**Kick-off: powered leg exoskeleton for load carrying**

Our customers' logistics crews carry equipment over ground where no cart can go. Their backs and knees limit the work. They need a powered exoskeleton for hips and knees that takes a carried load past the wearer and into the ground.

The load is 50 kg. It hangs in front of the chest as two equal halves, on 25 mm webbing. The wearer walks with it, climbs ordinary stairs with 170 mm risers now and then, and squats to pick it up.

Targets:
- Mass with battery: 25 kg at most.
- Running time: 2 hours at an estimated mean draw of 150 W, from a 36 V supply that suits the users' chargers.
- Free movement to 125° of hip flexion and 115° of knee flexion, with a knee speed of at least 300°/s.
- The feet must follow uneven ground in the wearer's own work shoes.
- Hips from 320 to 360 mm wide over clothing. Lower-leg length must adjust over at least 60 mm, by hand and without tools.
- An emergency stop within reach of the wearer's hand. When power is lost, the wearer must still be able to step, and the load must sink no faster than 120 mm/s.
- Outdoor use in rain and dust.

We expect to build 50 a year. This is a premium product: strength, mass and safety come before cost, but money must not go into tooling that such a volume can't repay. We are a precision machine shop. There is no budget for moulds, casting patterns or forging dies, and assembly is by hand at the bench.

---

**What the legs must carry**

I allow about 20.7 kg for the machine, so 70.7 kg reaches the ground. In a step I take 1.2 g on one foot: 70.7 × 9.81 × 1.2 = 832 N, or about 830 N at the ankle.

The wearer walks with bent knees, so the machine's knee stands about 0.15 m ahead of the load line. With 69 kg above it, one knee needs 69 × 9.81 × 1.2 × 0.15 = 122 N m in a step, and about 50 N m when both feet stand. I estimate 80 N m r.m.s. in walking and 176 N m on a 170 mm stair. Both remain to be tested.

**A path round the wearer**

A belt that rests the load on the pelvis would be lighter, but 50 kg would still pass through the wearer's knees. A rigid path is needed: shoulder bars, back frame, waist beam, hip units, thighs, shanks and foot plates. The legs stand outside the wearer's own.

Each leg swings sideways on a pivot behind the waist, 90 mm from the centre and 203 mm behind the hip axis. On one leg, the 63 kg that hangs there twists the hip link by 63 × 9.81 × 1.2 × 0.203 = 150 N m. A round telescope with a 6 mm cross bolt would put about 6.5 kN on each 3 mm wall, or 360 MPa in bearing, and would work loose. So the link is a 26 mm hexagon in a broached sleeve, and the bolt only sets the width.

A spring bears the hanging leg: 300 N × 29 mm = 8.7 N m. The load would splay the leg, so a removable 8 mm pin stops outward swing. In a step at the widest setting, 740 N on 0.144 m gives 107 N m, which puts 3.1 kN on the pin's 34 mm arm. Inward, two lugs on the link's tail meet the beam's roof at 5°, and the side hinge under the hip lets the thigh swing further.

**Four drives, slim at the joint**

A motor and planetary set on the joint axis would add 40 mm to an output that is already 48 mm wide, and would fill the centre that the foot's cable needs. I put the motor 190 mm up the thigh instead, with spur gears between. The hip uses the same train with a smaller idler.

The ratio is 10 × (50/28)² × 54/17 = 101.3. At 85% efficiency, a motor of 1.05 N m rated and 2.25 N m peak gives 90 and 190 N m. Its 6,200 rpm becomes 367°/s. The planetary set sees 10.5 and 22.5 N m against ratings of 11 and 25.

At the hip, the load hangs 0.10 m ahead of the axis, which is 49 N m even if one hip takes it all. At 30° of lean the two hips need 490 × (0.10 cos 30° + 0.54 sin 30°) = 175 N m. Their current limit allows 2 × 102. A lift at 1.2 g takes 210, which is too much.

The spur gears are case-hardened 16MnCr5. The knee idler carries 120 / 0.0405 = 3.0 kN at each mesh, so each of its needle bearings carries 3.0 kN against a static rating of 12.

**Holding the output square**

A hip output passes an estimated 1.7 kN and 320 N m of tilt. Two thin ball bearings 23 mm apart would each see about 14 kN, far too much for that size. A 60 × 76 × 8 crossed roller bearing takes the tilt instead: 1.7 + 2 × 320 / 68 = 11.1 kN equivalent, against 11.7. A floating 6808 ball bearing on the other side steadies the mesh.

Four fitted 5 mm dowels and six M5 screws join the wheel to its link. A fixed lug meets urethane buffers 2° beyond the controller's limits.

**When the power goes**

A friction brake on the motor shaft would need only 120 / 101.3 = 1.2 N m, but it would lock the wearer in mid-step. I leave it out. When the gate supply drops, the boards of a standing leg short their motors, and the load sinks against that drag. A contact in the sole frees a lifted leg. A store on each board keeps the short on without a battery.

The stop button sits in a pod on the right hip. It drops a relay that cuts the motor rail and the gate supply.

**Shank, ankle and foot**

A 20 mm tube slides in a 25 mm one, with eight settings 10 mm apart. A spring button carries the load, and a hand-tightened collet takes up the play. At the longest setting the lower tube sees 48 N m where it leaves the collar: 48,000 / 464 mm³ = 103 MPa in a step, and 164 MPa at the drive's peak. 6061-T6 yields at 240, but fatigue at the collar's edge must be worked out.

The ankle is passive. A driven one would add at least 235 g of motor, before gears, at the end that swings fastest. Three plain hinges give swivel, pitch and roll.

The foot plate is 4 mm 7075 and ends behind the ball of the foot, so that the shoe can bend. Its heel stop is rolled to R32 across the grain, which stretches the outer fibre by 4/68 = 5.9%. The alloy stands at least 8%.

**Made without moulds**

Fifty a year can't repay a casting pattern, so housings and links are milled from 7075 or 6061 and anodised (the silver ones are still bare in the model, and must follow). That asks for pockets open to a face and corner radii that a cutter can reach. Bearing seats in each frame and case are bored together with the dowel holes of their joint.

Caps, sleeves and bells are turned. Gears are turned, hobbed and hardened, and their shafts' journals are ground. Shank tubes are sawn and drilled in jigs. Sheet parts are cut by laser, and the back cover and control pod are printed in ASA. Straps are cut and sewn, and pads are cut and glued on.

Motors, planetary sets, rolling bearings, encoders, ankle springs, buckles and the battery are bought.

**Cables that follow the joints**

One loom on each side carries power and data from the back box to the hip board, and a second goes on to the knee. Slack loops cover the joints' travel. The foot's lead passes through the hollow knee and down inside the shank, where a coil gives slack for the length setting. It reaches the heel by an outside loop.

**Building and servicing it**

Bearings and dowels go in first, then the idler, the output, the other gear shafts and the case, then the motor, link, encoder and board. The shank joins the knee output before that goes on its drive. Finished legs slide onto the hip links and are bolted at the wearer's width. The back box's boards, the looms, the battery, the shoulder bars and the harness come last.

Driver covers lift off over the sockets without disturbing the looms. The battery slides out once its thumb screw and latch are released.

**Check against the brief**

- Payload of 50 kg: not yet met; to be tested. The knees' 190 N m covers 122 in a step and, with the whole thigh as arm, 69 × 9.81 × 1.2 × 0.33 / 2 = 134 in a squat. A stair's estimated 176 is too close to call; a test must show whether they need stronger motors. One hip alone reaches its 102 N m at about 8° of lean in a step. Past that the load pulls the wearer forward, so the hips' current limit must rise towards the drive's 190 N m, once their gears, and the hip links and dowels that it also twists, are worked out for it.
- Mass: 18 kg is the working estimate, and the loads above allow for 20.7. Both are under 25; to be weighed.
- Running time: 36 V × 10 Ah / 150 W = 2.4 h. The mean draw is to be tested.
- Flexion: met, 145° at the hip and 130° at the knee, for 125° and 115°.
- Knee speed: rated at 360°/s; to be tested under load.
- Uneven ground: pitch of 41° toes up and 25° down, roll of 36° each way; to be tested with shoes.
- Hip width: met, with 4 mm to spare on each side at 360 mm; to be tested over clothing. With the legs upright the brackets stand 356, 381 or 406 mm apart. An inward swing as wide as the outward one, 16°, would bring a bracket's lower edge about 64 mm nearer to the wearer, and at 360 mm only (406 − 360) / 2 = 23 mm is free on each side. The stop at 5° lets it take up 19. At 320 mm the middle setting leaves 30.
- Lower-leg adjustment: met, 70 mm by hand, for 60.
- Stop button in reach: met, 0.22 m right of the centre and 0.14 m above the hip axis. Sinking is estimated at 45 mm/s on two legs and 95 on one; to be tested, as is stepping without power. From the knee's arm in walking to that on a stair, the speed grows by (176 / 122)², to about 200 mm/s on one leg, and in a deep squat by up to (0.33 / 0.15)², to about 220 on two. Both are over the 120. The knees need a damper that the sole's contact frees, or motors with more drag.
- Rain and dust: seals are fitted; to be tested.
- Cost: not costed.

Some margins are thin. The hip's roller bearing has 5% in hand, on a rating that the supplier must confirm. Makers ask for about 50%, so one of at least 16.7 kN must replace it, and of more once the hips' torque is raised. It needs a larger cap, for which the gear case's nose must make room. Gear flanks reach about 1,410 MPa in a step, but an estimated 1,710 on a loaded stair, past the 1,500 or so that they bear for good. Their life there must be worked out, and the gears widened if it is short. The waist beam and the back frame work close to their fatigue limits. A break would drop the load, so both must be thickened, at a cost in mass, and cycled under load. Fatigue at the foot plate's strap slots has not been worked out, and must be. The thigh's length and the depth of the hip frame are fixed, so some wearers will fit less well: the customer must say whom to cover.

**Open points**

The model that follows has none of these changes yet, and all of them hold up its release:
- Hips: current limit and roller bearings.
- Knees: stair torque, gear life and sinking speed.
- Structure: waist beam, back frame, shank tubes and strap slots.
- Finish: anodising of the bare aluminium parts.

design.py (build123d, millimetres) builds the pieces and their assembly, and ends with product, the parts list, where each made piece names the folder of its shop programs. Part 1 of 4:

FILE: design.py
"""Powered hip and knee exoskeleton for carrying loads. The wearer faces -y; the left leg is at +x."""
import math
from collections import defaultdict
from functools import cache

from build123d import *


# ---- Skeleton and pose; a side is 1 (left) or -1 (right)
SIDES = {1: "left", -1: "right"}
HIP_X, HIP_Z, HIP_SLOPE = 224.5, 885, 41
HINGE_DROP, HINGE_IN, THIGH = 80, 15.5, 252
ANKLE_Z, ROLL_Z = 84, 56
PIVOT, REAR, LINK_X = 206, 68, 90
HIP_POSE, KNEE_POSE, SIDE_POSE, TOE_OUT = {1: 28.5, -1: 23}, {1: 46, -1: 47}, 2, {1: 24, -1: 46}
RANGES, OVERTRAVEL = {"hip": (-17, 145), "knee": (8, 130)}, 2  # the controller's limits, and the free angle from there to a buffer
SIDE_SWING, INWARD_SWING, SWIVEL_SWING, PITCH_MID, PITCH_SWING, ROLL_SWING = 16, 5, 60, 8, 33, 36  # the hip's inward swing ends early, to clear the wearer

# ---- Drive: X from the joint to the motor, Z along the shafts, 0 where gear case and frame meet
HALF, HIP_CASE_R, DRUM_R, MOTOR_R = 36, 30, 48, 35
FRAME_T, CASE_T, CASE_FLOOR, DECK, COVER_TOP = 15, 22, -18, 24, 49
TRAY_FROM, TRAY_TO, FLARE, WALL = 48, 134, 84, 2
EDGE, LEAD, PLAY, TIGHT, SNUG = 0.8, 0.4, 0.05, 0.02, 0.01

# Gear train: a 10:1 planetary set, two stages of module 1, and pinion, idler and wheel of 1.5, 101.3:1 in all
# In a step of 120 N m the flanks bear 1,310 MPa at the pitch point and 1,410 at most, and the idler's roots 450 MPa.
PLANET_RATIO, FINE, COARSE, PRESSURE_ANGLE, BACKLASH = 10, 1, 1.5, 25, 0.08
SMALL_Z, WHEEL_Z, PINION_Z, OUTPUT_Z, IDLER_Z = 28, 50, 17, 54, {"hip": 26, "knee": 39}
LOW_PLANE, MID_PLANE, TOP_PLANE, GEAR_W, OUTPUT_W, GEAR_ROOM, TIP_ROOM = (-17.5, -9.5), (-8.7, -0.7), (0.5, 16.5), 8, 12, 17, 0.7
STAGE = FINE * (SMALL_Z + WHEEL_Z) / 2
IDLER_X = {joint: COARSE * (OUTPUT_Z + z) / 2 for joint, z in IDLER_Z.items()}
PINION_X = {joint: IDLER_X[joint] + COARSE * (z + PINION_Z) / 2 for joint, z in IDLER_Z.items()}
LAY_X = {joint: x + STAGE for joint, x in PINION_X.items()}
MOTOR_X = {joint: x + STAGE for joint, x in LAY_X.items()}
DUCT_TO, IDLER_ROOM = MOTOR_X["knee"] - HALF, {joint: COARSE * (z + 2) / 2 + TIP_ROOM for joint, z in IDLER_Z.items()}
WHEEL_HEX, CARRIER_HEX, SUN_HEX = 15, 10, 5  # across the flats that carry the gears' torque
B688, B6801, B6808 = (8, 16, 5), (12, 21, 5), (40, 52, 7)
BORE_688, BORE_6801, BORE_6808 = (round(size[1] - SNUG, 2) for size in (B688, B6801, B6808))  # N7
CUP_8, CUP_10, CUP_12, CUP_BASE, END_PLAY = (8, 12, 8), (10, 14, 10), (12, 16, 10), 1.2, 0.2
CUP_SEATS = {cup: round(cup[1] - 0.03, 2) for cup in (CUP_8, CUP_10, CUP_12)}  # bored H6, which is R6 of the cup's size, as drawn cups ask in light alloy
FRAME_CUPS = [(CUP_12, GEAR_ROOM), (CUP_12, GEAR_ROOM), (CUP_8, 0)]  # the closed needle bearings of idler, pinion shaft, lay shaft and carrier, and where their mouths lie
CASE_CUPS = {joint: [first, (CUP_10, LOW_PLANE[1]), (CUP_8, CASE_FLOOR), (CUP_8, CASE_FLOOR)] for joint, first in (("hip", (CUP_10, LOW_PLANE[1])), ("knee", (CUP_12, 0)))}
SHAFT_X = {joint: [at[joint] for at in (IDLER_X, PINION_X, LAY_X, MOTOR_X)] for joint in IDLER_Z}
BOSS_D, BOSS_H = 19, 4
WHEEL_ROOM, MOTOR_ROOM, DRUM_BORE = FINE * (WHEEL_Z + 2) / 2 + TIP_ROOM, 38, 85
CASE_SCREWS = {"knee": [(x, y) for x in (98, 112, 143) for y in (-30.5, 30.5)],
               "hip": [(x, way * y) for x, y in ((73, 25.5), (112, 24), (226, 14)) for way in (-1, 1)]}
CASE_DOWELS = {"knee": [(121.5, -29.5), (121.5, 29.5)], "hip": [(151, -25), (151, 25)]}
COVER_SCREWS = [(x, y) for x in (TRAY_FROM + 5, TRAY_TO - 5) for y in (-30, 30)]
DUCT_SCREWS, GREASE_PORT = [(144, -20), (144, 20)], (134, 6)
PANEL_T, PANEL_SCREWS = 5.5, [(x, y) for x in (110, 168) for y in (-23.5, 23.5)]
SERVO_X, SERVO_Z, SERVO_L, SERVO_W, SERVO_NOTCH, BOARD_T = 91, 29, 80, 66, (12, 11), 1.6
BRIDGE_PAD, BRIDGE_PAD_Y, POWER_PAD = (54, 14, SERVO_Z - DECK), -17.5, (20, 20, 2)  # the gap pads under the transistors
SERVO_HOLES = [(x, y) for x in (-34, 34) for y in (-17.5, 17.5)]
SERVO_PLUGS, PHASE_PITCH, SUPPLY_PITCH, BUS_PLUG_X = {"loom": (20, 27), "motor": (0, -28.7), "encoder": (35.5, 5.5), "foot": (-35.5, 7)}, 18, 7.2, 7.8
LOOM_PORTS, PORT_D, PORT_Z, PLUG_AXIS, PLUG_NOSE = (72, 110), 14, 38, 14, 20
LEAD_Z, LEAD_HOLE, LEAD_WAY, MOTOR_WAY = 37, 10, (60, 25.5), (14, 41)
CAP_H, CAP_SEAT, CAPS = 7, 4, {"small": (30, 4), "middle": (34, 6), "large": (40, 6)}

# Control pod on the right hip frame
POD_X, POD_L, POD_H, POD_WALL, POD_BUTTONS, POD_SEAT = 123.5, 75, 34, 2.4, (-19.5, 19.5), 20
POD_SCREWS, POD_LEAD_Z = [(0, -6), (0, 6)], 8

# Motor and planetary set, along Z
CARRIER_BEARING, RING_D, RING_FROM, RING_TO, RING_PINS = 2, 50, 12, 22, [(0, -22.3), (0, 22.3)]
MOTOR_FLOOR, STACK_FROM, STACK_TO, POST_D, ROTOR_BEARINGS, MOTOR_BORE = 25.5, 27.5, 42.5, 22, 26, 60
BELL_D, BELL_FROM, BELL_TO, MAGNET_T, NECK_TOP, MOTOR_TOP, LID_TOP = 55, 44.2, 46, 2.5, 42, 48, 52
STATOR_R, LEAD_DROP, LEAD_FLOOR, LEAD_START, LID_SCREW_R = 26, 33.8, 24.8, 20, 32.5
BELL_HUB, BELL_PILOT = ROTOR_BEARINGS + 2 * B688[2], 2.5

# Output: Z outward from the middle of the frame; the driven link points along -X
BEARING_IN, BEARING_OUT, RING_OUT, HUB_FACE, HUB_R, PILOT, IDLER_RELIEF = 6, 13, 20.5, -21, 38, 20, GEAR_ROOM - FRAME_T / 2
FLANGE_R, FLANGE_TOP, BODY_R, KNEE_CAP_TOP, HIP_CAP_TOP, READER_Z, CAP_HOLLOW = 47.5, 11.5, 42, 27.5, 25, 20.5, (18, 20.3)
DRUM_NOSE, ENCODER_RING, ENCODER_GAP = 6.4, (14, 19.9, 14), 1.5
ENCODER_SEAT = READER_Z - ENCODER_GAP - ENCODER_RING[2]
STOP_R, STOP_W, STOP_H, STOP_HALF, BUFFER_D = 29, 12, 12, 11, 14  # the stop's slot, half the angle of its lug, and its buffers

# A crossed roller bearing, clamped in the cap, locates the output and takes its tilting moment; a 6808 in the ring steadies the mesh, and floats on the wheel's hard seat
# At worst 1.7 kN and 320 N m pass a hip, which count as 11.1 kN against the roller bearing's static rating of 11.7.
ROLLER, ROLLER_FROM = (60, 76, 8), IDLER_RELIEF
ROLLER_TO, LOCK_THREAD_TO = ROLLER_FROM + ROLLER[2], ROLLER_FROM + 1
ROLLER_BORE, ROLLER_SEAT, OUTPUT_SEAT = ROLLER[1] + SNUG, ROLLER[0] + SNUG, B6808[0] - SNUG  # H6, k5 and h6
SLEEVE_UNDER, SLEEVE_FLOOR, SLEEVE_WAY, SLEEVE_WALL, SHOULDER_H = 4.5, 9, 16, 2.5, 2
LOCK_THREAD, LOCK_PITCH, LOCK_RING_T, BEARING_NUT_T, SPANNER_SLOT = 77, 0.75, 3, 4, (4, 1)

# ---- Thigh bracket and shank
BRACKET_IN, BRACKET_T, BRACKET_R, FORK_W, LUG_W, LUG_GAP, BUSH_FLANGE = -46.5, 12, 40, 50, 32, 12, 1
HIP_PIN, ANKLE_PIN, BUSH_PLAY = 12, 8, 0.08  # pressing closes a bush by 0.025, and leaves it 0.04 on its m6 pin
KNEE_IN, TUBE_Z, NECK_END, TUBE_FROM, SPIGOT_TO, TUBE_TO = -42, -28, 51, 57, 106, 320
COVE_R, COVE_TO, MOUTH_R, MOUTH_L = 8, TUBE_FROM + 4.8, 12, 4  # the cove at the spigot's root, and the tube's bell mouth that stops on it
UPPER_D, LOWER_D, TUBE_WALL, LOWER_L, GUIDE_L = 25, 20, 2, 250, 12
TUBE_SCREWS, LEAD_IN, LEAD_OUT, PLUG_SEAT, PLUG_PIN = (74, 96), 112, 30, 16.4, 12
COLLAR_AT, SLEEVE_L, NUT_FROM, COLLAR_L, COLLAR_THREAD, COLLET_L, COLLET_KEY = 297, 46, 30, 70, 30, 14, (12.2, 0)
COLLAR_R, COLLAR_BAND, COLLAR_WAIST, NUT_R, NUT_FLATS = 16, 11, (25, 28), 17.5, 33
SETTINGS, SETTING = range(205, 276, 10), {1: 235, -1: 245}  # the lower tube's top, from the knee
BUTTON_AT, BUTTON_BODY, BUTTON_PIN, BUTTON_STROKE, KEY_AT, KEY_PIN, KEY_FLOOR = 14, 8, 5, 4.7, 6, 3, 8.7  # the spring button, and the key that keeps it in line

# ---- Ankle and foot; the foot's origin lies on the floor under the ankle
FORK_TOP, FORK_GAP, CROSS_W, CROSS_R, FERRULE_L, PLUG_L, SWIVEL_R, ROLL_GAP = 28, 10, 14, 9, 20, 18, 8.3, 8
SWIVEL_PIN, SWIVEL_HEAD, SWIVEL_FOOT, SWIVEL_STACK, SWIVEL_THREAD = 10, 13, 14.5, 17.8, 7  # the pin stands 13.5 deep in the fork
SWIVEL_TOP = FORK_TOP + SWIVEL_STACK + 2 * BUSH_FLANGE + END_PLAY
ANKLE_LOOP_Y = {1: 29, -1: 13}  # how far back the two white leads bow; they are of one length, with slack for the whole of the ankle's range
SOLE_T, MAT_T, PLATE_T, BLOCK_TOP, SHOE_X, HEEL_Y, BALL_Y, TOE_Y = 3, 5, 4, 60, -84, 92, -62, -165
PLATE_TOP, PIN_SCREW_X = SOLE_T + MAT_T + PLATE_T, 11.5
BLOCK_IN, BLOCK_OUT, BLOCK_HALF, FOOT_PORT = -26, 50, 42, (30, 22)
BLOCK_ROOF, SOCKET_FLANGE, SOCKET_WAY = 2.5, 13, 18  # the socket on the mat's tail goes up through the foot plate
HEEL_TAB_W, HEEL_TAB_H, HEEL_TAB_R, HEEL_STOP_Y, DOG_HALF = 44, 60, 10, 112, 45
HEEL_BEND_R, HEEL_RELIEF = 8 * PLATE_T, 5  # the heel stop's bend is wide for 7075-T6, rolled across the grain, and starts between two reliefs
HEEL_ROOT = HEEL_STOP_Y - HEEL_BEND_R
BLOCK_SCREWS = [(x, y) for x in (BLOCK_IN + 6, BLOCK_OUT - 7) for y in (7 - BLOCK_HALF, BLOCK_HALF - 7)]
BASE_SCREWS, STRAP_X, TOE_STRAP_Y, INSTEP_STRAP_Y, INSTEP_TILT = [(0, -10), (0, 10)], 48, -100, 14, 36

# ---- Back: X across, Y up from the abduction pivots, Z rearward from the wearer's side of the frame
BACK_T, BEAM_R, BEAM_HALF, EAR_HALF, ROOF, ROOF_TOP, CUP_FACE = 25, 22, 25, 32, 21, 24.5, 27
LINK_T, LINK_D, LINK_BORE, LINK_FLAT, LINK_END, TAIL_L, TAIL_W, TAIL_TOP, TAIL_UNDER = 40, 29.5, 20, 14, 145, 41, 28, 10, 8
LINK_Y = PIVOT * math.sin(math.radians(HIP_SLOPE)) + REAR
LINK_Z = HIP_Z + PIVOT * math.cos(math.radians(HIP_SLOPE))
BEAM_NOSE, REAR_T, LINK_PILOT, KNUCKLE_R = 43, 12, 1.5, 23.5
LINK_L, BACK_Y = HIP_X + FRAME_T / 2 + CASE_T + LINK_PILOT - LINK_X, LINK_Y - BEAM_NOSE - BACK_T
PIVOT_PIN, PIVOT_BUSH, CLIP_AT, LOAD_STOP_D, LOAD_STOP_X = 16, (16, 18, 12), 2 * EAR_HALF + 0.1, 8, 34
LOAD_STOP_GRIP, LOAD_STOP_TIP, LOAD_STOP_DRAW = 60, 7, 75  # ball-lock pin 8 x 60
LOAD_STOP_SEAT, EAR_D, FORK_RIB_TOP, FORK_RIB_HEEL = LOAD_STOP_GRIP - EAR_HALF, 27, -1, 68
LINK_HEX, HEX_FROM, HEX_RUNOUT, SLEEVE_FROM, SLEEVE_R, SLEEVE_FLANGE_R = 26, 70, 4, 75, 18, 23
WIDTH_BOLT, WIDTH_PITCH, WIDTH_HOLE = 135, 12.5, 6.1  # three widths between the hips: 356, 381 and 406
WIDTH_HOLES = [WIDTH_BOLT - k * WIDTH_PITCH for k in range(3)]
BEAM_SCREWS = [(x, y) for x in (-26, 26) for y in (-11, 11)]
GUSSET_X, GUSSET_FROM, TIE_H = 88, 134, 10  # the gussets in the bends of the frame's rims, and the height of its two top bars
BAR_X, BAR_W, BAR_T, BAR_FROM, BAR_HOLES = 105, 16, 18, 273, range(10, 74, 21)  # every other hole is used; the lower pair suits a longer trunk
BAR_RISE, BAR_REACH, BAR_LEAN, BAR_BEND, BAR_DROOP, BAR_NOSE, BAR_TIP, BAR_SPLAY, BAR_WEB, BAR_HEEL = 194, 117, 16, 60, 35, 128, 8, 5.5, 3, 87
BOX_Y, BOX_L, BOX_W, BOX_H, BOX_WALL, POST_TOP = 220, 192, 124, 36, 2.4, 8
BOX_SCREWS = [(x, BOX_Y + y) for x in (-90, 90) for y in (-56, 56)]
CARD_L, CARD_W, CARD_X = 76, 92, 42
CARD_HOLES = [(x, y) for x in (-33, 33) for y in (-41, 41)]
DOCK_Y, DOCK_SCREWS = 103, [(x, y) for x in (-36, 36) for y in (-36, 36)]
DOCK_L, DOCK_W, DOCK_H, RAIL_FROM, RAIL_TO = 96, 92, 13, 4, 9
PACK_L, LATCH_ROOT, LATCH_END, LATCH_T, BARB, GUARD_W, LOCK_Z, LOCK_WALL = 122, 18, 76, 4, 2.5, 26, 22, 6
POWER_PLUGS = {"battery": (-19, -31), -1: (22, -3), 1: (22, 8), "pod": (8, 38), "link": (-16, 38)}
MAIN_PLUG, POWER_SINK = (16, 38), (CARD_X + 18, BOX_Y - 17)
BELT_SCREWS, BELT_PLATE, BACK_PAD_T, BATTERY_WAY = [(-26, 0), (26, 0)], (90, 26, 4), 20, (12, 8)

# ---- A compression spring bears the hanging leg (300 N on an arm of 29), and a torsion spring the foot (0.014 N m a degree)
HIP_SPRING = {"wire": 3, "outer": 21, "active_coils": 8, "free_length": 60, "fitted_length": 43}
SPRING_X, SPRING_SEAT, CUP_FLANGE, CUP_BORE, CUP_SCREWS = 29, 4, 4, 26, [(0, -18.3), (0, 18.3)]
ANKLE_SPRING_R, ANKLE_SPRING_Y, ROLL_PIN_END = 15, 25.5, 33
TORSION, ANKLE_SPRING_FREE = (2, 6, 5, 4), 40  # wire, mean radius, turns and pins; degrees by which it is wound up at the middle of the range

# ---- Harness: each strap runs through steps: go (length), roll (degrees, radius) and turn in its own plane (degrees, radius)
WEB, FOAM_T, CLOTH, EYE_R = 1.5, 8, 1, 2.25
PAD_FACE, SEWN_LAP, TAIL = FOAM_T / 2 + CLOTH, 25, 60  # a stitched lap, and the free end that is pulled through a buckle
EYE = [("roll", -30, 6), ("go", 2.4), ("roll", 30, 6), ("go", 5.5), ("roll", 180, EYE_R)]  # round a bar, from where the returning end leaves the strap
SHOULDER_ROOT, SHOULDER_SPLAY, ANCHOR_T = (42, 310), 20, 3
ANCHOR = [("go", 14), ("roll", -60, 6), ("go", 15.6), ("roll", 60, 6), ("go", 30)]
ANCHORS = {"shoulder": [Pos(way * SHOULDER_ROOT[0], SHOULDER_ROOT[1]) * Rot(0, 0, 90 - way * SHOULDER_SPLAY) * Pos(-12, 0) for way in (-1, 1)],
           "side": [Pos(way * 14, 104) * Rot(0, 0, 90 - way * 80) for way in (-1, 1)]}  # the bars in the back frame, left and right
SHOULDER = [("go", 52), ("roll", 143, 80), ("go", 4), ("turn", -41, 50), ("go", 4), ("roll", 27, 80), ("go", 151), ("turn", -22, 45), ("go", 4), ("roll", 24, 30), ("go", 48)]
SIDE_STRAP = [("go", 58), ("roll", 57, 20), ("go", 21), ("turn", -19, 30), ("go", 37), ("roll", 94, 60), ("go", 17), ("turn", 61, 30), ("go", 11), ("roll", -4, 30), ("go", 51)]
LOAD_STRAP = [("go", 25), ("roll", 49, 14), ("go", 86)]
LOAD_LOOP = [("go", 36), ("roll", 180, 24), ("go", 62)]
HOOK_LOOP = [("go", 8), ("roll", 70, 8), ("go", 4), ("roll", -70, 4), ("go", 10)]
CHEST = {1: [("go", 23), ("roll", 42, 20), ("go", 46), ("turn", -12, 60), ("go", 29), ("roll", 2, 60), ("go", 64)],
         -1: [("go", 24), ("roll", 12, 20), ("go", 11), ("roll", -12, 20), ("go", 27)]}
CHEST_TAIL = [("turn", 115, 19), ("go", 8), ("roll", -20, 40), ("go", 22)]
BELT = [("go", 70), ("roll", 90, 90), ("go", 40), ("roll", 45, 90), ("go", 48)]
WAIST = {1: [("go", 29), ("roll", 61, 40), ("go", 22), ("turn", -28, 60), ("go", 60)],
         -1: [("go", 24), ("roll", 62, 12), ("go", 13), ("roll", -33, 12), ("go", 4), ("turn", 28, 40), ("go", 18)]}
HIP_STRAP = [("go", 200), ("turn", 31, 50), ("go", 5), ("roll", -42, 10), ("go", 7), ("turn", 66, 20), ("go", 7), ("roll", -70, 14), ("go", 49)]
UNDER_FOOT = [("roll", 90, 3), ("go", 2 * STRAP_X - 6), ("roll", 90, 3)]
TOE_GABLE, TOE_SIDE = 25, [("go", 22.3), ("roll", 65, 24), ("go", 28.5)]
INSTEP_ARCH, INSTEP_SIDE, INSTEP_FOOT = [("go", 4), ("roll", 90, 44)], 42, [("turn", INSTEP_TILT, 30), ("go", 7.5)]
INSTEP_PAD = [("go", 4), ("roll", 66, 44), ("go", 14)]
FITTING_L, FITTING_LAP, FITTING_T, FITTING_HOLES = 78, 56, 3, [(36, 0), (49, 0)]
BUCKLES = {"chest": (46, 20, 9), "waist": (62, 38, 12), "ladder": (26, 25, 6), "instep": (14, 25, 6)}  # length, webbing, thickness

CUT, UP = Mode.SUBTRACT, (Align.CENTER, Align.CENTER, Align.MIN)
PITCH = {2: 0.4, 2.5: 0.45, 3: 0.5, 4: 0.7, 5: 0.8, 6: 1, 10: 1.5}
PRESSED = {3: 2.98, 4: 3.98, 5: 4.98, 10: 9.98}  # undersize holes, for pins that must sit tight
SLIP_3, SLIP_5, SLIP_6 = 3.02, 5.02, 6.03  # oversize reamers, for the piece that comes off its dowels
CLEAR = {2: 2.4, 2.5: 2.9, 3: 3.4, 4: 4.5, 5: 5.5, 6: 6.6, 10: 11}
HEAD = {2: (3.8, 1.5), 2.5: (4.5, 2), 3: (5.5, 2.5), 4: (7, 3), 5: (8.5, 4), 6: (10, 5)}  # ISO 4762: head, key
BUTTON = {4: (7.6, 2.5), 5: (9.5, 3), 10: (17.5, 6)}  # ISO 7380: head, key


# ======== Features that many pieces share

def sin(a):
    return math.sin(math.radians(a))


def cos(a):
    return math.cos(math.radians(a))


def polar(r, a, x=0):
    return x + r * cos(a), r * sin(a)


def circle_of(r, count, start=0, x=0):
    return [polar(r, start + k * 360 / count, x) for k in range(count)]


def both_sides(points):
    """An outline that is symmetric about X, from its upper half."""
    return [(x, -y) for x, y in points] + points[::-1]


def level(z):
    return Plane.XY.offset(z)


CENTRE, DRUM_SCREWS, MOTOR_SCREWS, OUTPUT_SCREWS = [(0, 0)], circle_of(45, 6, 30), [polar(LID_SCREW_R, a) for a in (-120, -60, 60, 120)], circle_of(15, 6, 30)
LID_SCREW, LEAD_SCREWS = [(LID_SCREW_R, 0)], [polar(LID_SCREW_R - 0.5, a) for a in (-160, 160)]  # these hold only the lid, the small pair on both sides of the encoder's lead
PLANET_SCREWS, READER_SCREWS, LINK_SCREWS = [polar(30, a) for a in (-106, 0, 106)], circle_of(24, 4, 45), circle_of(18, 6)
LINK_DOWELS, OUTPUT_DOWELS = circle_of(19, 2, 90), circle_of(15, 2, 60) + circle_of(15, 2, 120)
DRUM_DOWELS, READER_EARS = [polar(45, a) for a in (120, 240)], [polar(22.5, a) for a in (100, 260)]  # each pair fits one way only
LOAD_STOPS = {side: (side * (LOAD_STOP_X - LINK_X), -TAIL_UNDER - LOAD_STOP_D / 2) for side in SIDES}


def outline(*points, mode=Mode.ADD):
    """A polygon through the points, whichever way round they run."""
    area = sum(a[0] * b[1] - b[0] * a[1] for a, b in zip(points, points[1:] + points[:1]))
    Polygon(*(points if area > 0 else points[::-1]), align=None, mode=mode)


def span(x0, x1, y0, y1, mode=Mode.ADD):
    outline((x0, y0), (x1, y0), (x1, y1), (x0, y1), mode=mode)


def disc(x, r, y=0, mode=Mode.ADD):
    with Locations((x, y)):
        Circle(r, mode=mode)


def belt_shape(a, ra, b, rb, mode=Mode.ADD):
    """Two circles and the web between their tangents."""
    way = math.degrees(math.atan2(b[1] - a[1], b[0] - a[0]))
    spread = math.degrees(math.acos((ra - rb) / math.dist(a, b)))
    on = lambda c, r, turn: (c[0] + r * cos(way + turn), c[1] + r * sin(way + turn))
    with BuildLine() as rim:
        ThreePointArc(on(a, ra, spread), on(a, ra, 180), on(a, ra, -spread))
        Line(on(a, ra, -spread), on(b, rb, -spread))
        ThreePointArc(on(b, rb, -spread), on(b, rb, 0), on(b, rb, spread))
        Line(on(b, rb, spread), on(a, ra, spread))
    make_face(rim.edges(), mode=mode)


def corners(sketch, inside):
    """The inside or the outside corners of a sketch."""
    found = []
    for face in sketch.faces():
        for corner in face.vertices():
            at = Vector(corner)
            ways = [(edge % end) * (1 - 2 * end) for edge in face.edges() for end in (0, 1) if (edge @ end - at).length < 1e-5]
            bisector = ways[0] + ways[1]
            if bisector.length > 0.05 and face.is_inside(at + bisector.normalized() * 0.05) != inside:
                found.append(corner)
    return found


def turned(profile, mode=Mode.ADD):
    """A body of revolution about Z from (radius, z) corners."""
    revolve(Face(Wire.make_polygon([(r, 0, z) for r, z in profile])), Axis.Z, mode=mode)


def bore(points, d, z0, z1, lead=0, on=Plane.XY, mode=CUT):
    """Holes from their mouth at z0 to z1, with a lead-in chamfer or countersink."""
    with Locations(*[on.location * Pos(x, y, z0) * Rot(180 * (z1 < z0), 0, 0) for x, y in points]):
        Cylinder(d / 2, abs(z1 - z0), align=UP, mode=mode)
        if lead:
            Cone(d / 2 + lead, d / 2, lead, align=UP, mode=mode)


def boss(points, d, z0, z1, on=Plane.XY):
    bore(points, d, z0, z1, on=on, mode=Mode.ADD)


def tapped(points, d, z0, z1, on=Plane.XY):
    """Blind threads from z0 to z1; the core hole goes two pitches further."""
    bore(points, d, z0, z1, on=on)
    bore(points, d - PITCH[d], z1, z1 + math.copysign(2 * PITCH[d], z1 - z0), on=on)


def countersunk(points, d, z0, z1, on=Plane.XY):
    """Holes for ISO 10642 heads."""
    bore(points, CLEAR[d], z0, z1, (2.24 * d - CLEAR[d]) / 2, on)


def notches(points, width, z0, z1):
    """Seats for screw heads that open to the rim."""
    with BuildSketch(level(z0)) as seats:
        with Locations(*[Pos(x, y) * Rot(0, 0, math.degrees(math.atan2(y, x))) * Pos(4, 0) for x, y in points]):
            SlotCenterToCenter(8, width)
    extrude(seats.sketch, z1 - z0, mode=CUT)


def arc_slot(r, middle, swing, width, z0, z1, x=0, mode=CUT):
    with BuildSketch(level(z0)) as slot:
        with BuildLine(mode=Mode.PRIVATE) as track:
            CenterArc((x, 0), r, middle - swing, 2 * swing)
        SlotArc(track.edges()[0], width)
    extrude(slot.sketch, z1 - z0, dir=(0, 0, 1), mode=mode)


def recess(r0, r1, z0, z1):
    turned([(r0, z0), (r1, z0), (r1, z1), (r0, z1)], CUT)


def hexagon(flats, z0, z1, mode=Mode.ADD):
    with BuildSketch(level(z0)) as section:
        RegularPolygon(flats / 2, 6, major_radius=False)
    extrude(section.sketch, z1 - z0, dir=(0, 0, 1), mode=mode)


def rim_at(part, z):
    """The outer edges of the largest flat face at that height."""
    return part.faces().filter_by(Plane.XY).filter_by_position(Axis.Z, z - 0.01, z + 0.01).sort_by(SortBy.AREA)[-1].outer_wire().edges()


def stop_corner(half, gap, swing):
    """Height over its pin of a lug's corner that meets a face at gap when the lug has swung that far."""
    return (gap - half * sin(swing)) / cos(swing)


@cache
def tooth_outline(module, count):
    """Involute teeth; one tooth points along +X. The hob's root radius is left out"""
    pitch = module * count / 2
    base, root, tip = pitch * cos(PRESSURE_ANGLE), pitch - 1.25 * module, pitch + module
    involute = lambda r: math.tan(math.acos(base / max(r, base))) - math.acos(base / max(r, base))
    half = lambda r: math.degrees((math.pi * module / 2 - BACKLASH) / (2 * pitch) + involute(pitch) - involute(r))
    with BuildSketch() as teeth:
        with BuildLine():
            for k in range(count):
                a, b = k * 360 / count, (k + 1) * 360 / count
                ThreePointArc(*[polar(r, a - half(r)) for r in (root, pitch, tip)])
                ThreePointArc(*[polar(tip, a + way * half(tip)) for way in (-1, 0, 1)])
                ThreePointArc(*[polar(r, a + half(r)) for r in (tip, pitch, root)])
                Line(polar(root, a + half(root)), polar(root, b - half(root)))
        make_face()
    return teeth.sketch


def gear(module, count, z0, z1):
    extrude(level(z0) * tooth_outline(module, count), z1 - z0, dir=(0, 0, 1))


def run(steps):
    """Where a strap ends that starts along X, with its width along Y."""
    at = Location()
    for kind, size, *radius in steps:
        c = math.copysign(radius[0], size) if radius else 0
        at *= {"go": Pos(size, 0, 0), "roll": Pos(0, 0, c) * Rot(0, -size, 0) * Pos(0, 0, -c), "turn": Pos(0, c, 0) * Rot(0, 0, size) * Pos(0, -c, 0)}[kind]
    return at


def handed(steps, side):
    return [(kind, size * (side if kind == "turn" else 1), *radius) for kind, size, *radius in steps]


def doubled(half):
    """A strap that runs the same way to both sides of its middle."""
    return half[:0:-1] + [("go", 2 * half[0][1])] + half[1:]


def band(width, thickness, steps, nose=(0, 0)):
    """A strip along its steps; nose rounds the corners of its start and its end."""
    for k, (kind, size, *radius) in enumerate(steps):
        at = run(steps[:k])
        if kind == "go":
            with BuildSketch(Plane(at)) as flat:
                span(0, size, -width / 2, width / 2)
                for end, here in ((0, k == 0), (-1, k == len(steps) - 1)):
                    if here and nose[end]:
                        fillet(flat.vertices().group_by(Axis.X)[end], nose[end])
            extrude(flat.sketch, thickness / 2, both=True)
        else:
            c, way = math.copysign(radius[0], size), math.copysign(1, size)
            axis = Axis((0, 0, c), (0, -way, 0)) if kind == "roll" else Axis((0, c, 0), (0, 0, way))
            revolve(at * Face.make_rect(width, thickness, Plane.YZ), axis.located(at), abs(size))


# ======== Housings of the drives

def planet_seat(x):
    """Bores for the planetary set and its bearing, and the threads for the motor"""
    on = Plane((x, 0, 0))
    bore(CENTRE, RING_D, DECK, RING_FROM, LEAD, on)
    bore(CENTRE, 39, RING_FROM, CARRIER_BEARING + B6801[2], on=on)
    bore(CENTRE, BORE_6801, CARRIER_BEARING + B6801[2], CARRIER_BEARING, LEAD, on)
    bore(CENTRE, 18.5, CARRIER_BEARING, -3, on=on)
    bore(RING_PINS, 3, RING_FROM, RING_FROM - 7, on=on)
    tapped(MOTOR_SCREWS, 2.5, DECK, DECK - 7.5, on)


def frame(joint):
    idler, pinion, lay, motor = SHAFT_X[joint]
    with BuildPart() as part:
        with BuildSketch() as plan:
            Circle(DRUM_R)
            outline(*both_sides([(16, 44), (FLARE, HALF), (PIVOT if joint == "hip" else DUCT_TO, HALF)]))
            if joint == "hip":
                disc(PIVOT, HALF)
            fillet(corners(plan, inside=True), 20)
            if joint == "knee":  # a rib across the tip of the drum
                span(-DRUM_R - 3.5, 0, -2.5, 2.5)
                fillet(corners(plan, inside=True), 3.2)
        extrude(amount=FRAME_T)
        with BuildSketch(level(FRAME_T)) as tray:
            span(TRAY_FROM, TRAY_TO, -HALF, HALF)
            chamfer(tray.vertices().group_by(Axis.X)[0], 4)
        extrude(amount=DECK - FRAME_T)
        with BuildSketch(level(FRAME_T)) as brow:  # closes the idler's room against the drum's flange
            span(DRUM_R - 8, TRAY_FROM, -22, 22)
            span(TRAY_FROM, TRAY_FROM + 4, -31, 31)
            Circle(FLANGE_R + 0.2, mode=CUT)
            fillet(corners(brow, inside=True), 3.2)
        extrude(amount=FLANGE_TOP - FRAME_T / 2)
        boss([(idler, 0), (pinion, 0)], 20, DECK, SERVO_Z - 1)  # their floors back the needle cups
        posts = [(SERVO_X + x, y) for x, y in SERVO_HOLES]
        boss(posts, 6.5, DECK, SERVO_Z)
        if joint == "hip":
            boss([(motor, 0)], 2 * MOTOR_R, FRAME_T, DECK)
            with BuildSketch(level(FRAME_T)):
                outline(*both_sides([(TRAY_TO, HALF), (motor, MOTOR_R)]))
            extrude(amount=DECK - FRAME_T)
            planet_seat(motor)
            with BuildSketch():  # the encoder's lead and plug pass here, and silicone seals it
                with Locations((LEAD_WAY[0] + 1.5, LEAD_WAY[1])):
                    SlotOverall(11.5, 5.2)
            extrude(amount=DECK, mode=CUT)
            arc_slot(43, 0, 33, 17, 0, FRAME_T - WALL, motor)  # lightening
            for middle, swing in ((-90, 18), (0, 48), (90, 18)):
                arc_slot(30, middle, swing, 6.6, DECK, WALL, motor)
            tapped([(POD_X, DECK / 2 + y) for _, y in POD_SCREWS], 3, -HALF, 6 - HALF, Plane.XZ)
        else:
            with BuildSketch() as tongue:  # carries the lay shaft's bearing under the planet housing
                span(lay - 4, DUCT_TO, -24, 24)
                disc(lay, 12.5)
                fillet(corners(tongue, inside=True), 3.5)
            extrude(amount=9)
            for way in (-1, 1):
                bore([GREASE_PORT], 3, way * HALF, way * (HALF - 6), on=Plane.XZ)
                bore([GREASE_PORT], 3 - PITCH[3], way * HALF, way * 20, on=Plane.XZ)
        with BuildSketch(mode=Mode.PRIVATE) as hollow:  # between the screws
            outline(*both_sides([(63.5, 25), (120, 25)] if joint == "knee" else [(63.5, 18.5), (79, 18.5), (79, 31.5), (106, 31.5), (106, 18.5), (120, 18.5)]))
            fillet(corners(hollow, inside=False), 3.5)
        with BuildSketch() as room:
            add(hollow.sketch)
            disc(idler, IDLER_ROOM[joint])
            disc(pinion, COARSE * (PINION_Z + 2) / 2 + TIP_ROOM)
        extrude(amount=GEAR_ROOM, mode=CUT)
        with BuildSketch() as upper_room:  # up to the deck, beside a spine over the bearings
            add(hollow.sketch)
            span(TRAY_FROM, pinion if joint == "hip" else TRAY_TO, -11, 11, CUT)
            disc(pinion, 11, mode=CUT)
            fillet(corners(upper_room, inside=False), 3.5)
        extrude(amount=DECK - WALL, mode=CUT)
        bore(CENTRE, DRUM_BORE, 0, FRAME_T)
        bore(DRUM_SCREWS, CLEAR[2.5], 0, FRAME_T)
        bore(DRUM_DOWELS, PRESSED[3], 0, FRAME_T)
        for x, (cup, mouth) in zip(SHAFT_X[joint], FRAME_CUPS):
            bore([(x, 0)], CUP_SEATS[cup], mouth, mouth + cup[2], LEAD)
        bore([(idler, 0), (pinion, 0)], CLEAR[4], SERVO_Z, DECK)  # lets the air out, and a drift in
        with BuildSketch():  # lightening
            if joint == "hip":
                with Locations((lay + 3, 19), (lay + 3, -19)):
                    SlotOverall(24, 21)
                with Locations((PIVOT + 24.5, 0)):
                    SlotOverall(19, 14, rotation=90)
            else:
                with Locations((lay - 18, 0)):
                    SlotOverall(50, 17, rotation=90)
        extrude(amount=FRAME_T - WALL, mode=CUT)
        bore(CASE_SCREWS[joint], CLEAR[4], 0, FRAME_T)
        bore(CASE_SCREWS[joint], 7.6, DECK, 10)
        bore(CASE_DOWELS[joint], 5, 0, 7, LEAD)
        tapped(COVER_SCREWS, 3, DECK, DECK - 6)
        tapped(posts, 3, SERVO_Z, SERVO_Z - 7.5)
        if joint == "knee":
            tapped(DUCT_SCREWS, 3, FRAME_T, FRAME_T - 6)
    return part.part


def make_thigh_frame():
    return frame("knee")


def make_hip_frame():
    return frame("hip")


def cap_screws(size, x=0):
    d, count = CAPS[size]
    return circle_of(d / 2 - 2.5, count, 180 / count, x)


SHAFT_CAPS = [("large", IDLER_X["knee"]), ("small", PINION_X["knee"]), ("small", LAY_X["knee"]), ("middle", MOTOR_X["knee"])]


def gear_room(joint, low):
    """The plan of the room for the spur stages; low: under the upper wheels, where bosses carry two bearings."""
    idler, pinion, lay, motor = SHAFT_X[joint]
    with BuildSketch() as room:
        disc(idler, 19.3 if joint == "hip" else 31.3)
        disc(pinion, WHEEL_ROOM)
        disc(lay, WHEEL_ROOM)
        disc(motor, MOTOR_ROOM / 2)
        if joint == "knee":
            span(idler, lay, 1.5 - WHEEL_ROOM, WHEEL_ROOM - 1.5)
        fillet(corners(room, inside=True), 2)
        Circle(DRUM_R + 1.6, mode=CUT)
        if joint == "knee":  # a rib across the case brings the bearing up to the idler
            span(idler - 2, idler + 2, -HALF, HALF, CUT)
            disc(idler, 11, mode=CUT)
        elif low:
            belt_shape((0, 0), BOSS_D / 2, (idler, 0), BOSS_D / 2, CUT)
        fillet(corners(room, inside=False), 2.7)
        if low:
            disc(pinion, BOSS_D / 2 + 0.5, mode=CUT)
    return room.sketch


def case_inside(joint):
    """The room for the spur stages, the bores of the bearings, dowel holes and threads"""
    extrude(gear_room(joint, False), LOW_PLANE[1], dir=(0, 0, 1), mode=CUT)
    extrude(gear_room(joint, True), CASE_FLOOR, dir=(0, 0, 1), mode=CUT)
    for x, (cup, mouth) in zip(SHAFT_X[joint], CASE_CUPS[joint]):
        boss([(x, 0)], BOSS_D, -CASE_T, -CASE_T - BOSS_H)
        bore([(x, 0)], CUP_SEATS[cup], mouth, mouth - cup[2], LEAD)
        bore([(x, 0)], cup[0] + 2, mouth, -CASE_T - BOSS_H)
    bore(CASE_DOWELS[joint], SLIP_5, 0, -7, LEAD)
    tapped(CASE_SCREWS[joint], 4, 0, -7.5)


def make_thigh_gear_case():
    idler, motor, lug = IDLER_X["knee"], MOTOR_X["knee"], CASE_T / 2
    with BuildPart() as part:
        with BuildSketch() as plan:
            belt_shape((idler, 0), HALF - 2, (motor, 0), HALF)
            span(motor, THIGH + lug, -LUG_W / 2, LUG_W / 2)
            fillet(corners(plan, inside=True), 12)
            Circle(FLANGE_R + 0.2, mode=CUT)
            fillet(plan.vertices().filter_by_position(Axis.X, 0, DRUM_R), 2)
        extrude(amount=-CASE_T)
        chamfer(rim_at(part, -CASE_T).filter_by_position(Axis.X, 0, THIGH), EDGE)
        with BuildSketch(Plane.XZ):  # the lug's corners are the stops of the side hinge
            corner = THIGH + stop_corner(lug, LUG_GAP, SIDE_SWING)
            for way in (-1, 1):
                outline((corner, way * lug - lug), (THIGH + lug, way * lug - lug), (THIGH + lug, way * 4 - lug))
        extrude(amount=LUG_W, both=True, mode=CUT)
        bore([(THIGH, -lug)], HIP_PIN + 2, -LUG_W / 2, LUG_W / 2, on=Plane.XZ)
        case_inside("knee")
        tapped([at for size, x in SHAFT_CAPS for at in cap_screws(size, x)], 2, -CASE_T, 5 - CASE_T)
        tapped(PLANET_SCREWS, 4, 0, -7.5, Plane((motor, 0, 0)))
        for way in (-1, 1):  # lightening
            arc_slot(27.5, way * 53, 32, 12.4, 0, CASE_FLOOR, motor)
        with BuildSketch():
            for x, width in ((132.5, 13), (159, 24)):
                with Locations((x, 0)):
                    RectangleRounded(width, 63, 5.5)
        extrude(amount=CASE_FLOOR, mode=CUT)
    return part.part


REAR_DOWEL_R, SKIRT = 21, 4


def make_hip_gear_case():
    with BuildPart() as part:
        with BuildSketch():
            belt_shape((IDLER_X["hip"], 0), HIP_CASE_R, (PIVOT, 0), HIP_CASE_R)
        extrude(amount=-CASE_T)
        chamfer(rim_at(part, -CASE_T), EDGE)
        with BuildSketch():  # the foot blends into the frame
            belt_shape((IDLER_X["hip"], 0), HIP_CASE_R + SKIRT, (PIVOT, 0), HIP_CASE_R + SKIRT)
        extrude(amount=-SKIRT)
        chamfer(rim_at(part, -SKIRT), SKIRT - 1)
        bore(CENTRE, 2 * FLANGE_R + 0.6, 0, CASE_FLOOR)  # the nose overhangs the hip cap
        case_inside("hip")
        with BuildSketch():  # way for the encoder's lead and plug
            belt_shape((0.6 * LEAD_WAY[0], 0.6 * LEAD_WAY[1]), 2.7, LEAD_WAY, 2.7)
        extrude(amount=CASE_FLOOR, mode=CUT)
        bore([(PIVOT, 0)], 10, -CASE_T, 0)
        with BuildSketch():  # lightening
            with Locations((PIVOT, 0)):
                SlotOverall(54, 29, rotation=90)
        extrude(amount=-8, mode=CUT)
        with BuildSketch():
            with Locations((MOTOR_X["hip"] + 2.5, 0)):
                RectangleRounded(34, 55, 5.5)
            with Locations((PIVOT + 22, 0)):
                SlotOverall(19, 11, rotation=90)
        extrude(amount=-13.5, mode=CUT)
        tapped(PANEL_SCREWS, 3, -CASE_T, 5.5 - CASE_T)
        bore(circle_of(REAR_DOWEL_R, 2, 90, PIVOT), 6, -CASE_T, 9 - CASE_T, LEAD)
    return part.part


def shaft_cap(size, screwed=True):
    r = CAPS[size][0] / 2
    with BuildPart() as part:
        turned([(0, BOSS_H + 0.2), (BOSS_D / 2 + 0.1, BOSS_H + 0.2), (BOSS_D / 2 + 0.1, LEAD), (BOSS_D / 2 + 0.5, 0), (r, 0), (r, CAP_H - 0.5), (r - 0.5, CAP_H), (0, CAP_H)])
        if screwed:
            bore(cap_screws(size), CLEAR[2], 0, CAP_H)
            notches(cap_screws(size), 4.2, CAP_SEAT, CAP_H)
    return part.part


def make_small_shaft_cap():
    return shaft_cap("small")


def make_middle_shaft_cap():
    return shaft_cap("middle")


def make_large_shaft_cap():
    return shaft_cap("large")


def make_plain_shaft_cap():
    return shaft_cap("large", screwed=False)


def make_hip_panel():
    with BuildPart() as part:
        with BuildSketch(level(-CASE_T)) as plan:
            belt_shape((IDLER_X["hip"], 0), HIP_CASE_R - 1.5, (PIVOT, 0), HIP_CASE_R - 1.5)
            disc(PIVOT, HIP_CASE_R + 0.5, mode=CUT)
            fillet(corners(plan, inside=False), 3)
        extrude(amount=-PANEL_T)
        bore([(IDLER_X["hip"], 0)], CAPS["large"][0] + 0.5, -CASE_T, -CASE_T - PANEL_T)
        with BuildSketch(level(-CASE_T)):  # it covers the bosses of three bearings
            span(IDLER_X["hip"], PIVOT, -BOSS_D / 2 - 0.3, BOSS_D / 2 + 0.3)
            with Locations((LAY_X["hip"] - 2, 0)):
                RectangleRounded(90, 37, 6.5)
        extrude(amount=-BOSS_H - 0.2, mode=CUT)
        countersunk(PANEL_SCREWS, 3, -CASE_T - PANEL_T, -CASE_T)
    return part.part


def make_rear_plate():
    with BuildPart() as part:
        with BuildSketch():
            belt_shape((0, 0), HIP_CASE_R, (REAR, 0), 27)
        extrude(amount=REAR_T)
        chamfer(rim_at(part, REAR_T), 1.5)
        bore(CENTRE, CLEAR[10], 0, REAR_T)
        bore(CENTRE, 24, REAR_T, 6)
        bore([(REAR, 0)], 2 * SLEEVE_FLANGE_R + 0.1, 0, LINK_PILOT)
        bore([(REAR, 0)], 21, 0, REAR_T - WALL)
        with BuildSketch():
            with Locations((32, 0)):
                SlotOverall(48, 21, rotation=90)
        extrude(amount=7.5, mode=CUT)
        screws = [(REAR + y, x) for x, y in LINK_SCREWS]
        bore(screws, CLEAR[5], 0, REAR_T)
        with BuildSketch(level(6)):  # the screw heads lie in a ring groove
            disc(REAR, 22.8)
            disc(REAR, 13.2, mode=CUT)
        extrude(amount=REAR_T, mode=CUT)
        bore([(REAR + y, x) for x, y in LINK_DOWELS], PRESSED[5], LINK_PILOT, LINK_PILOT + 7.5, LEAD)
        for way in (-1, 1):  # a pair of dowel holes and room for a bearing, for each side
            bore(circle_of(REAR_DOWEL_R, 2, way * HIP_SLOPE), SLIP_6, 0, 7.5, LEAD)
            bore([polar(PIVOT - MOTOR_X["hip"], way * (90 + HIP_SLOPE))], BOSS_D + 0.6, 0, BOSS_H + 0.2)
    return part.part


def make_planet_housing():
    back = DUCT_TO + 0.2 - MOTOR_X["knee"]
    with BuildPart() as part:
        with BuildSketch():
            Circle(HALF)
            span(-HALF, 0, -HALF, HALF)
            span(-HALF - 1, back, -HALF, HALF, CUT)
        extrude(amount=2)
        boss(CENTRE, 2 * MOTOR_R, 2, DECK)
        turned([(0, -2), (MOTOR_ROOM / 2 - 0.5, -2), ((MOTOR_ROOM - PLAY) / 2, -1.5 - PLAY / 2), ((MOTOR_ROOM - PLAY) / 2, 0), (0, 0)])
        with BuildSketch() as relief:  # over the tongue of the frame
            span(-50, back, -24, 24)
            disc(-STAGE, 12.8)
            fillet([c for c in corners(relief, inside=True) if c.X > -STAGE], 3.5)
        extrude(amount=9.3, mode=CUT)
        planet_seat(0)
        bore(PLANET_SCREWS, CLEAR[4], 0, DECK)
        bore(PLANET_SCREWS, 7.6, DECK, 10)
        for middle, swing, floor in ((-80, 8, WALL), (-32, 15, WALL), (32, 15, WALL), (80, 8, WALL), (180, 48, 11)):  # lightening
            arc_slot(30, middle, swing, 6.6, DECK, floor)
    return part.part


def lead_groove(start, z0, z1):
    """The encoder's lead is potted in the lid, and drops behind the rotor in the housing's wall"""
    with BuildSketch(level(z0)) as groove:
        belt_shape((-start, 0), 1.6, (1.6 - LEAD_DROP, 0), 1.6)
    extrude(groove.sketch, z1 - z0, dir=(0, 0, 1), mode=CUT)

def make_motor_housing():
    back = 0.2 - HALF
    with BuildPart() as part:
        boss(CENTRE, 2 * MOTOR_R, DECK, MOTOR_TOP)
        with BuildSketch(level(DECK)) as neck:
            Circle(MOTOR_R)
            span(back, 0, -30, 30)
            fillet(corners(neck, inside=True), 8)
        extrude(amount=NECK_TOP - DECK)
        turned([(0, RING_TO), (RING_D / 2 - 0.5, RING_TO), ((RING_D - PLAY) / 2, RING_TO + 0.5 - PLAY / 2), ((RING_D - PLAY) / 2, DECK), (0, DECK)])
        turned([(MOTOR_BORE / 2, MOTOR_TOP), (MOTOR_BORE / 2, MOTOR_FLOOR), (13, MOTOR_FLOOR), (13, STACK_FROM), (POST_D / 2 - PLAY / 2, STACK_FROM),
                (POST_D / 2 - PLAY / 2, STACK_TO), (0, STACK_TO), (0, MOTOR_TOP)], CUT)  # the stator's post
        bore(CENTRE, BORE_688, STACK_TO, ROTOR_BEARINGS, LEAD)
        bore(CENTRE, 13, ROTOR_BEARINGS, RING_TO)
        with BuildSketch(Plane.YZ.offset(-LEAD_START)):  # window for the leads, and their trough under the rotor
            span(-MOTOR_WAY[0] / 2, MOTOR_WAY[0] / 2, LEAD_FLOOR, MOTOR_WAY[1])
            fillet(vertices(), 2.7)
        extrude(amount=LEAD_START - HALF, dir=(1, 0, 0), mode=CUT)
        lead_groove(25, MOTOR_WAY[1] - 1, MOTOR_TOP)
        bore(MOTOR_SCREWS, CLEAR[2.5], DECK, MOTOR_TOP)
        tapped(LID_SCREW, 2.5, MOTOR_TOP, MOTOR_TOP - 7.5)
        tapped(LEAD_SCREWS, 2, MOTOR_TOP, MOTOR_TOP - 5)
    return part.part


def make_motor_lid():
    spigot = (MOTOR_BORE - 0.1) / 2
    with BuildPart() as part:
        turned([(0, MOTOR_TOP + 1.6), (11.1, MOTOR_TOP + 1.6), (11.1, MOTOR_TOP + 1), (spigot - 1.5, MOTOR_TOP + 1), (spigot - 1.5, MOTOR_TOP - 1), (spigot - 0.3, MOTOR_TOP - 1),
                (spigot, MOTOR_TOP - 0.7), (spigot, MOTOR_TOP), (MOTOR_R, MOTOR_TOP), (MOTOR_R, LID_TOP - LEAD), (MOTOR_R - LEAD, LID_TOP), (0, LID_TOP)])
        lead_groove(7, MOTOR_TOP - 1, LID_TOP - 1)
        bore(MOTOR_SCREWS + LID_SCREW, CLEAR[2.5], MOTOR_TOP, LID_TOP)
        notches(MOTOR_SCREWS + LID_SCREW, 5.2, LID_TOP - 2.5, LID_TOP)
        countersunk(LEAD_SCREWS, 2, LID_TOP, MOTOR_TOP)
    return part.part


def port_shape(rim):
    """The notch for a loom's socket or grommet, which opens to the cover's rim."""
    with BuildSketch() as shape:
        Circle(PORT_D / 2 + rim)
        span(-PORT_D / 2 - rim, PORT_D / 2 + rim, DECK - PORT_Z, 0)
    return shape.sketch


def driver_cover(rear):
    """rear: the side, +Y or -Y, on which the looms enter."""
    with BuildPart() as part:
        with BuildSketch(level(DECK)) as plan:
            span(TRAY_FROM, TRAY_TO, -HALF, HALF)
            chamfer(plan.vertices().group_by(Axis.X)[0], 4)
        extrude(amount=COVER_TOP - DECK)
        chamfer(rim_at(part, COVER_TOP), 1.5)
        with BuildSketch(level(DECK)) as room:
            outline(*both_sides([(TRAY_FROM + WALL, 25), (TRAY_FROM + 10, 25), (TRAY_FROM + 10, HALF - WALL), (TRAY_TO - 10, HALF - WALL), (TRAY_TO - 10, 25), (TRAY_TO - WALL, 25)]))
            fillet(room.vertices(), 3.9)
        extrude(amount=COVER_TOP - 1.5 - DECK, mode=CUT)
        bore(COVER_SCREWS, CLEAR[3], DECK, COVER_TOP)
        bore(COVER_SCREWS, 6, COVER_TOP, COVER_TOP - 5)
        for x in LOOM_PORTS:  # the cover lifts off the sockets
            extrude(Plane.XZ.offset(-rear * HALF) * Pos(x, PORT_Z) * port_shape(0), WALL + 1, both=True, mode=CUT)
        bore([(0, LEAD_Z)], LEAD_HOLE, TRAY_FROM, TRAY_FROM + WALL, on=Plane.YZ)  # encoder and foot leads, with their plugs
        with BuildSketch(level(DECK)):  # motor leads
            span(TRAY_TO - 5, TRAY_TO, -MOTOR_WAY[0] / 2, MOTOR_WAY[0] / 2)
        extrude(amount=MOTOR_WAY[1] - DECK, mode=CUT)
    return part.part


def make_left_driver_cover():
    return driver_cover(-1)


def make_right_driver_cover():
    return driver_cover(1)


def make_wire_duct():
    with BuildPart() as part:
        with BuildSketch(level(FRAME_T)):
            span(TRAY_TO + 0.2, DUCT_TO, -HALF, HALF)
        extrude(amount=NECK_TOP - FRAME_T)
        chamfer(rim_at(part, NECK_TOP).filter_by(Axis.X), 4)
        with BuildSketch(level(FRAME_T + 3)):
            span(TRAY_TO + WALL, DUCT_TO - WALL, -16, 16)
            fillet(vertices(), 3.2)
        extrude(amount=NECK_TOP, mode=CUT)
        with BuildSketch(level(DECK)):
            span(TRAY_TO, DUCT_TO, -7, 7)
        extrude(amount=NECK_TOP, mode=CUT)
        with BuildSketch(level(FRAME_T)):  # lightening
            with Locations(*[(DUCT_SCREWS[0][0], y) for y in (-28.5, 28.5)]):
                RectangleRounded(16, 10.4, 3.2)
        extrude(amount=18, mode=CUT)
        bore(DUCT_SCREWS, CLEAR[3], FRAME_T, NECK_TOP)
    return part.part


def make_duct_cover():
    with BuildPart() as part:
        with BuildSketch(level(NECK_TOP)) as plan:
            span(TRAY_TO + 0.2, 168, -27, 27)
            disc(MOTOR_X["knee"], MOTOR_R + 0.2, mode=CUT)
            fillet(corners(plan, inside=False), 2)
        extrude(amount=3)
        with BuildSketch(level(NECK_TOP + 3)):  # a rib along its lower edge
            with Locations((TRAY_TO + 3, 0)):
                SlotOverall(50, 4, rotation=90)
        extrude(amount=2)
        countersunk(DUCT_SCREWS, 3, NECK_TOP + 3, NECK_TOP)
    return part.part


def make_name_plate():
    with BuildPart() as part:
        with BuildSketch():
            RectangleRounded(40, 19, 1)
        extrude(amount=0.5)
    return part.part


def drum_flange(mouth):
    """The side of a cap or ring that lies on the frame: the mouth of its bore, spigot and flange."""
    seat, spigot, face = mouth / 2, (DRUM_BORE - PLAY) / 2, FRAME_T / 2
    return [(seat, DRUM_NOSE + 0.3), (seat + 0.3, DRUM_NOSE), (spigot - 0.3, DRUM_NOSE), (spigot, DRUM_NOSE + 0.3), (spigot, face), (FLANGE_R, face),
            (FLANGE_R, FLANGE_TOP - EDGE), (FLANGE_R - EDGE, FLANGE_TOP)]


def cap_inside(top):
    """The encoder's step, the roller bearing's seat, and M77 x 0.75 for its lock ring"""
    return [(21, top), (21, READER_Z), (19.8, READER_Z), (19.8, ROLLER_TO), (ROLLER_BORE / 2, ROLLER_TO), (ROLLER_BORE / 2, LOCK_THREAD_TO + LEAD), (LOCK_THREAD / 2, LOCK_THREAD_TO)]


def reader_ears(width, z0, z1, mode=Mode.ADD):
    """Two ears clock the joint encoder and take its screws"""
    with BuildSketch(level(z0)) as ears:
        for x, y in READER_EARS:
            belt_shape((0.7 * x, 0.7 * y), width / 2, (x, y), width / 2)
    extrude(ears.sketch, z1 - z0, dir=(0, 0, 1), mode=mode)


def idler_relief(joint, z):
    """The idler is wider than the output wheel, and runs in under the flange"""
    bore([(IDLER_X[joint], 0)], 2 * IDLER_ROOM[joint], 0, z)


def thread_gap(z):
    """Where the idler's relief runs into the lock ring's thread, the thin ends are cut square"""
    with Locations((LOCK_THREAD / 2, 0)):
        Box(6, 16, z, align=UP, mode=CUT)


def cap_holes(top):
    recess(26, ROLLER[1] / 2 - 2.5, 0, CAP_HOLLOW[0])  # only the bearing's outer ring meets the cap
    recess(26, ROLLER[0] / 2 + SHOULDER_H + 1, 0, CAP_HOLLOW[1])
    bore(DRUM_SCREWS, CLEAR[2.5], 0, FLANGE_TOP)
    notches(DRUM_SCREWS, 5.2, FLANGE_TOP - 2.5, FLANGE_TOP)
    tapped(READER_SCREWS, 2, top, top - 5)
    reader_ears(5.4, READER_Z, top, CUT)
    bore(READER_EARS, 2, READER_Z, ROLLER_TO)


def make_knee_cap():
    with BuildPart() as part:
        turned(drum_flange(LOCK_THREAD) + [(40, FLANGE_TOP), (39, FLANGE_TOP + 1), (39, 20), (32, 25), (30, 25), (30, KNEE_CAP_TOP)] + cap_inside(KNEE_CAP_TOP))
        cap_holes(KNEE_CAP_TOP)
        idler_relief("knee", IDLER_RELIEF)
        thread_gap(IDLER_RELIEF)
    return part.part


def make_hip_cap():
    with BuildPart() as part:
        turned(drum_flange(LOCK_THREAD) + [(BODY_R, FLANGE_TOP), (BODY_R, 18), (BODY_R - 2, 20), (38, 20), (38, HIP_CAP_TOP - 2), (36, HIP_CAP_TOP)] + cap_inside(HIP_CAP_TOP))
        cap_holes(HIP_CAP_TOP)
        idler_relief("hip", FRAME_T / 2)
        thread_gap(FRAME_T / 2)
        with BuildSketch(level(READER_Z + 1.5)):  # way for the encoder lead
            belt_shape((0.25 * LEAD_WAY[0], -0.25 * LEAD_WAY[1]), 1.7, (LEAD_WAY[0], -LEAD_WAY[1]), 1.7)
        extrude(amount=5, mode=CUT)
    return part.part


def make_hip_cap_lid():
    with BuildPart() as part:
        turned([(0, 0), (28.5, 0), (28.5, 1), (27.5, 2), (0, 2)])
        countersunk(READER_SCREWS, 2, 2, 0)
    return part.part


def make_encoder_cover():
    top, end, neck = KNEE_CAP_TOP + 6, TRAY_FROM - 0.2, 14
    with BuildPart() as part:
        with BuildSketch(level(KNEE_CAP_TOP)) as plan:
            Circle(27)
            span(0, end, -neck, neck)
            fillet(corners(plan, inside=True), 3.5)
        extrude(amount=top - KNEE_CAP_TOP)
        with BuildSketch(Plane.XZ) as ramp:
            outline((24, top - 1), (24, top), (28, top), (35, top + 7), (end, top + 7), (end, top - 1))
            fillet(corners(ramp, inside=True), 5.5)
            span(40, end, 17, KNEE_CAP_TOP)
        extrude(amount=neck, both=True)
        with BuildSketch(level(top - 1.3)):  # way for the leads
            belt_shape((0, 0), 5.5, (end + 6, 0), 5.5)
        extrude(amount=-20, mode=CUT)
        bore(CENTRE, 41, KNEE_CAP_TOP, top - 2)
        bore(READER_SCREWS, CLEAR[2], KNEE_CAP_TOP, top)
        bore(READER_SCREWS, 4.2, top, top - 2)
    return part.part


def make_bearing_ring():
    floor = BEARING_OUT + END_PLAY
    with BuildPart() as part:
        turned(drum_flange(BORE_6808) + [(43, FLANGE_TOP), (43, RING_OUT - 2), (41, RING_OUT), (24, RING_OUT), (24, floor), (BORE_6808 / 2, floor)])
        bore(DRUM_SCREWS, 2.5, 0, FLANGE_TOP)
        bore(DRUM_DOWELS, SLIP_3, 0, FLANGE_TOP)
        arc_slot(34.6, 180, 148, 12.2, 0, 18)  # lightening
        idler_relief("knee", IDLER_RELIEF)
        with BuildSketch(level(RING_OUT)):  # the lug that meets the link's buffers
            Circle(STOP_R + STOP_W / 2 - 0.5)
            Circle(24, mode=CUT)
            outline((0, 0), polar(DRUM_R, -STOP_HALF), polar(DRUM_R, STOP_HALF), mode=Mode.INTERSECT)
        extrude(amount=STOP_H - 0.5)
    return part.part


# ======== Shafts and gears

WEB_T, SHAFT_BORES = 3, {"knee idler": 7, "hip idler": 5, "pinion": 5, "lay": 4}
IDLER_WEB = [(sum(TOP_PLANE) + way * WEB_T) / 2 for way in (-1, 1)]


def under_rim(module, count):
    """The radius that leaves a rim of 1.2 tooth depths under the roots."""
    return module * (count / 2 - 4)


def journal(d, z0, z1):
    """The profile of a shaft's end, from its shoulder at z0."""
    return [(d / 2, z0), (d / 2, z1 - math.copysign(LEAD, z1 - z0)), (d / 2 - LEAD, z1), (0, z1)]


def in_cup(cup, shoulder, way):
    """Diameter, shoulder and tip of a journal that runs in a needle cup, whose base takes its end play."""
    (d, _, length), mouth = cup
    return d, shoulder, mouth + way * (length - CUP_BASE - END_PLAY)


JOURNALS = {shaft: (in_cup(CASE_CUPS[joint][k], low, -1), in_cup(FRAME_CUPS[k], high, 1)) for shaft, joint, k, low, high in (
    ("knee idler", "knee", 0, *TOP_PLANE), ("hip idler", "hip", 0, *TOP_PLANE), ("pinion", "knee", 1, MID_PLANE[0], TOP_PLANE[1]), ("lay", "knee", 2, LOW_PLANE[0], MID_PLANE[1]))}


def hex_seat(flats, z0, z1):
    """Six flats carry a gear's torque, and retaining compound fills their play."""
    r = round(0.565 * flats, 1)
    with BuildPart(mode=Mode.PRIVATE) as seat:
        turned([(0, z0), (r - 0.5, z0), (r, z0 + 0.5), (r, z1), (0, z1)])
        hexagon(flats - PLAY, z0, z1, Mode.INTERSECT)
    add(seat.part)


def hex_gear(count):
    gear(FINE, count, 0, GEAR_W)
    hexagon(WHEEL_HEX if count == WHEEL_Z else CARRIER_HEX, 0, GEAR_W, CUT)


def gear_shaft(name):
    low, high = JOURNALS[name]
    turned(journal(*low)[::-1] + journal(*high))


def shaft_bore(name):
    """It lightens the shaft, and holds grease for the cups at both ends."""
    low, high = JOURNALS[name]
    bore(CENTRE, SHAFT_BORES[name], low[2], high[2])


def make_input_pinion():
    with BuildPart() as part:
        hex_gear(SMALL_Z)
    return part.part
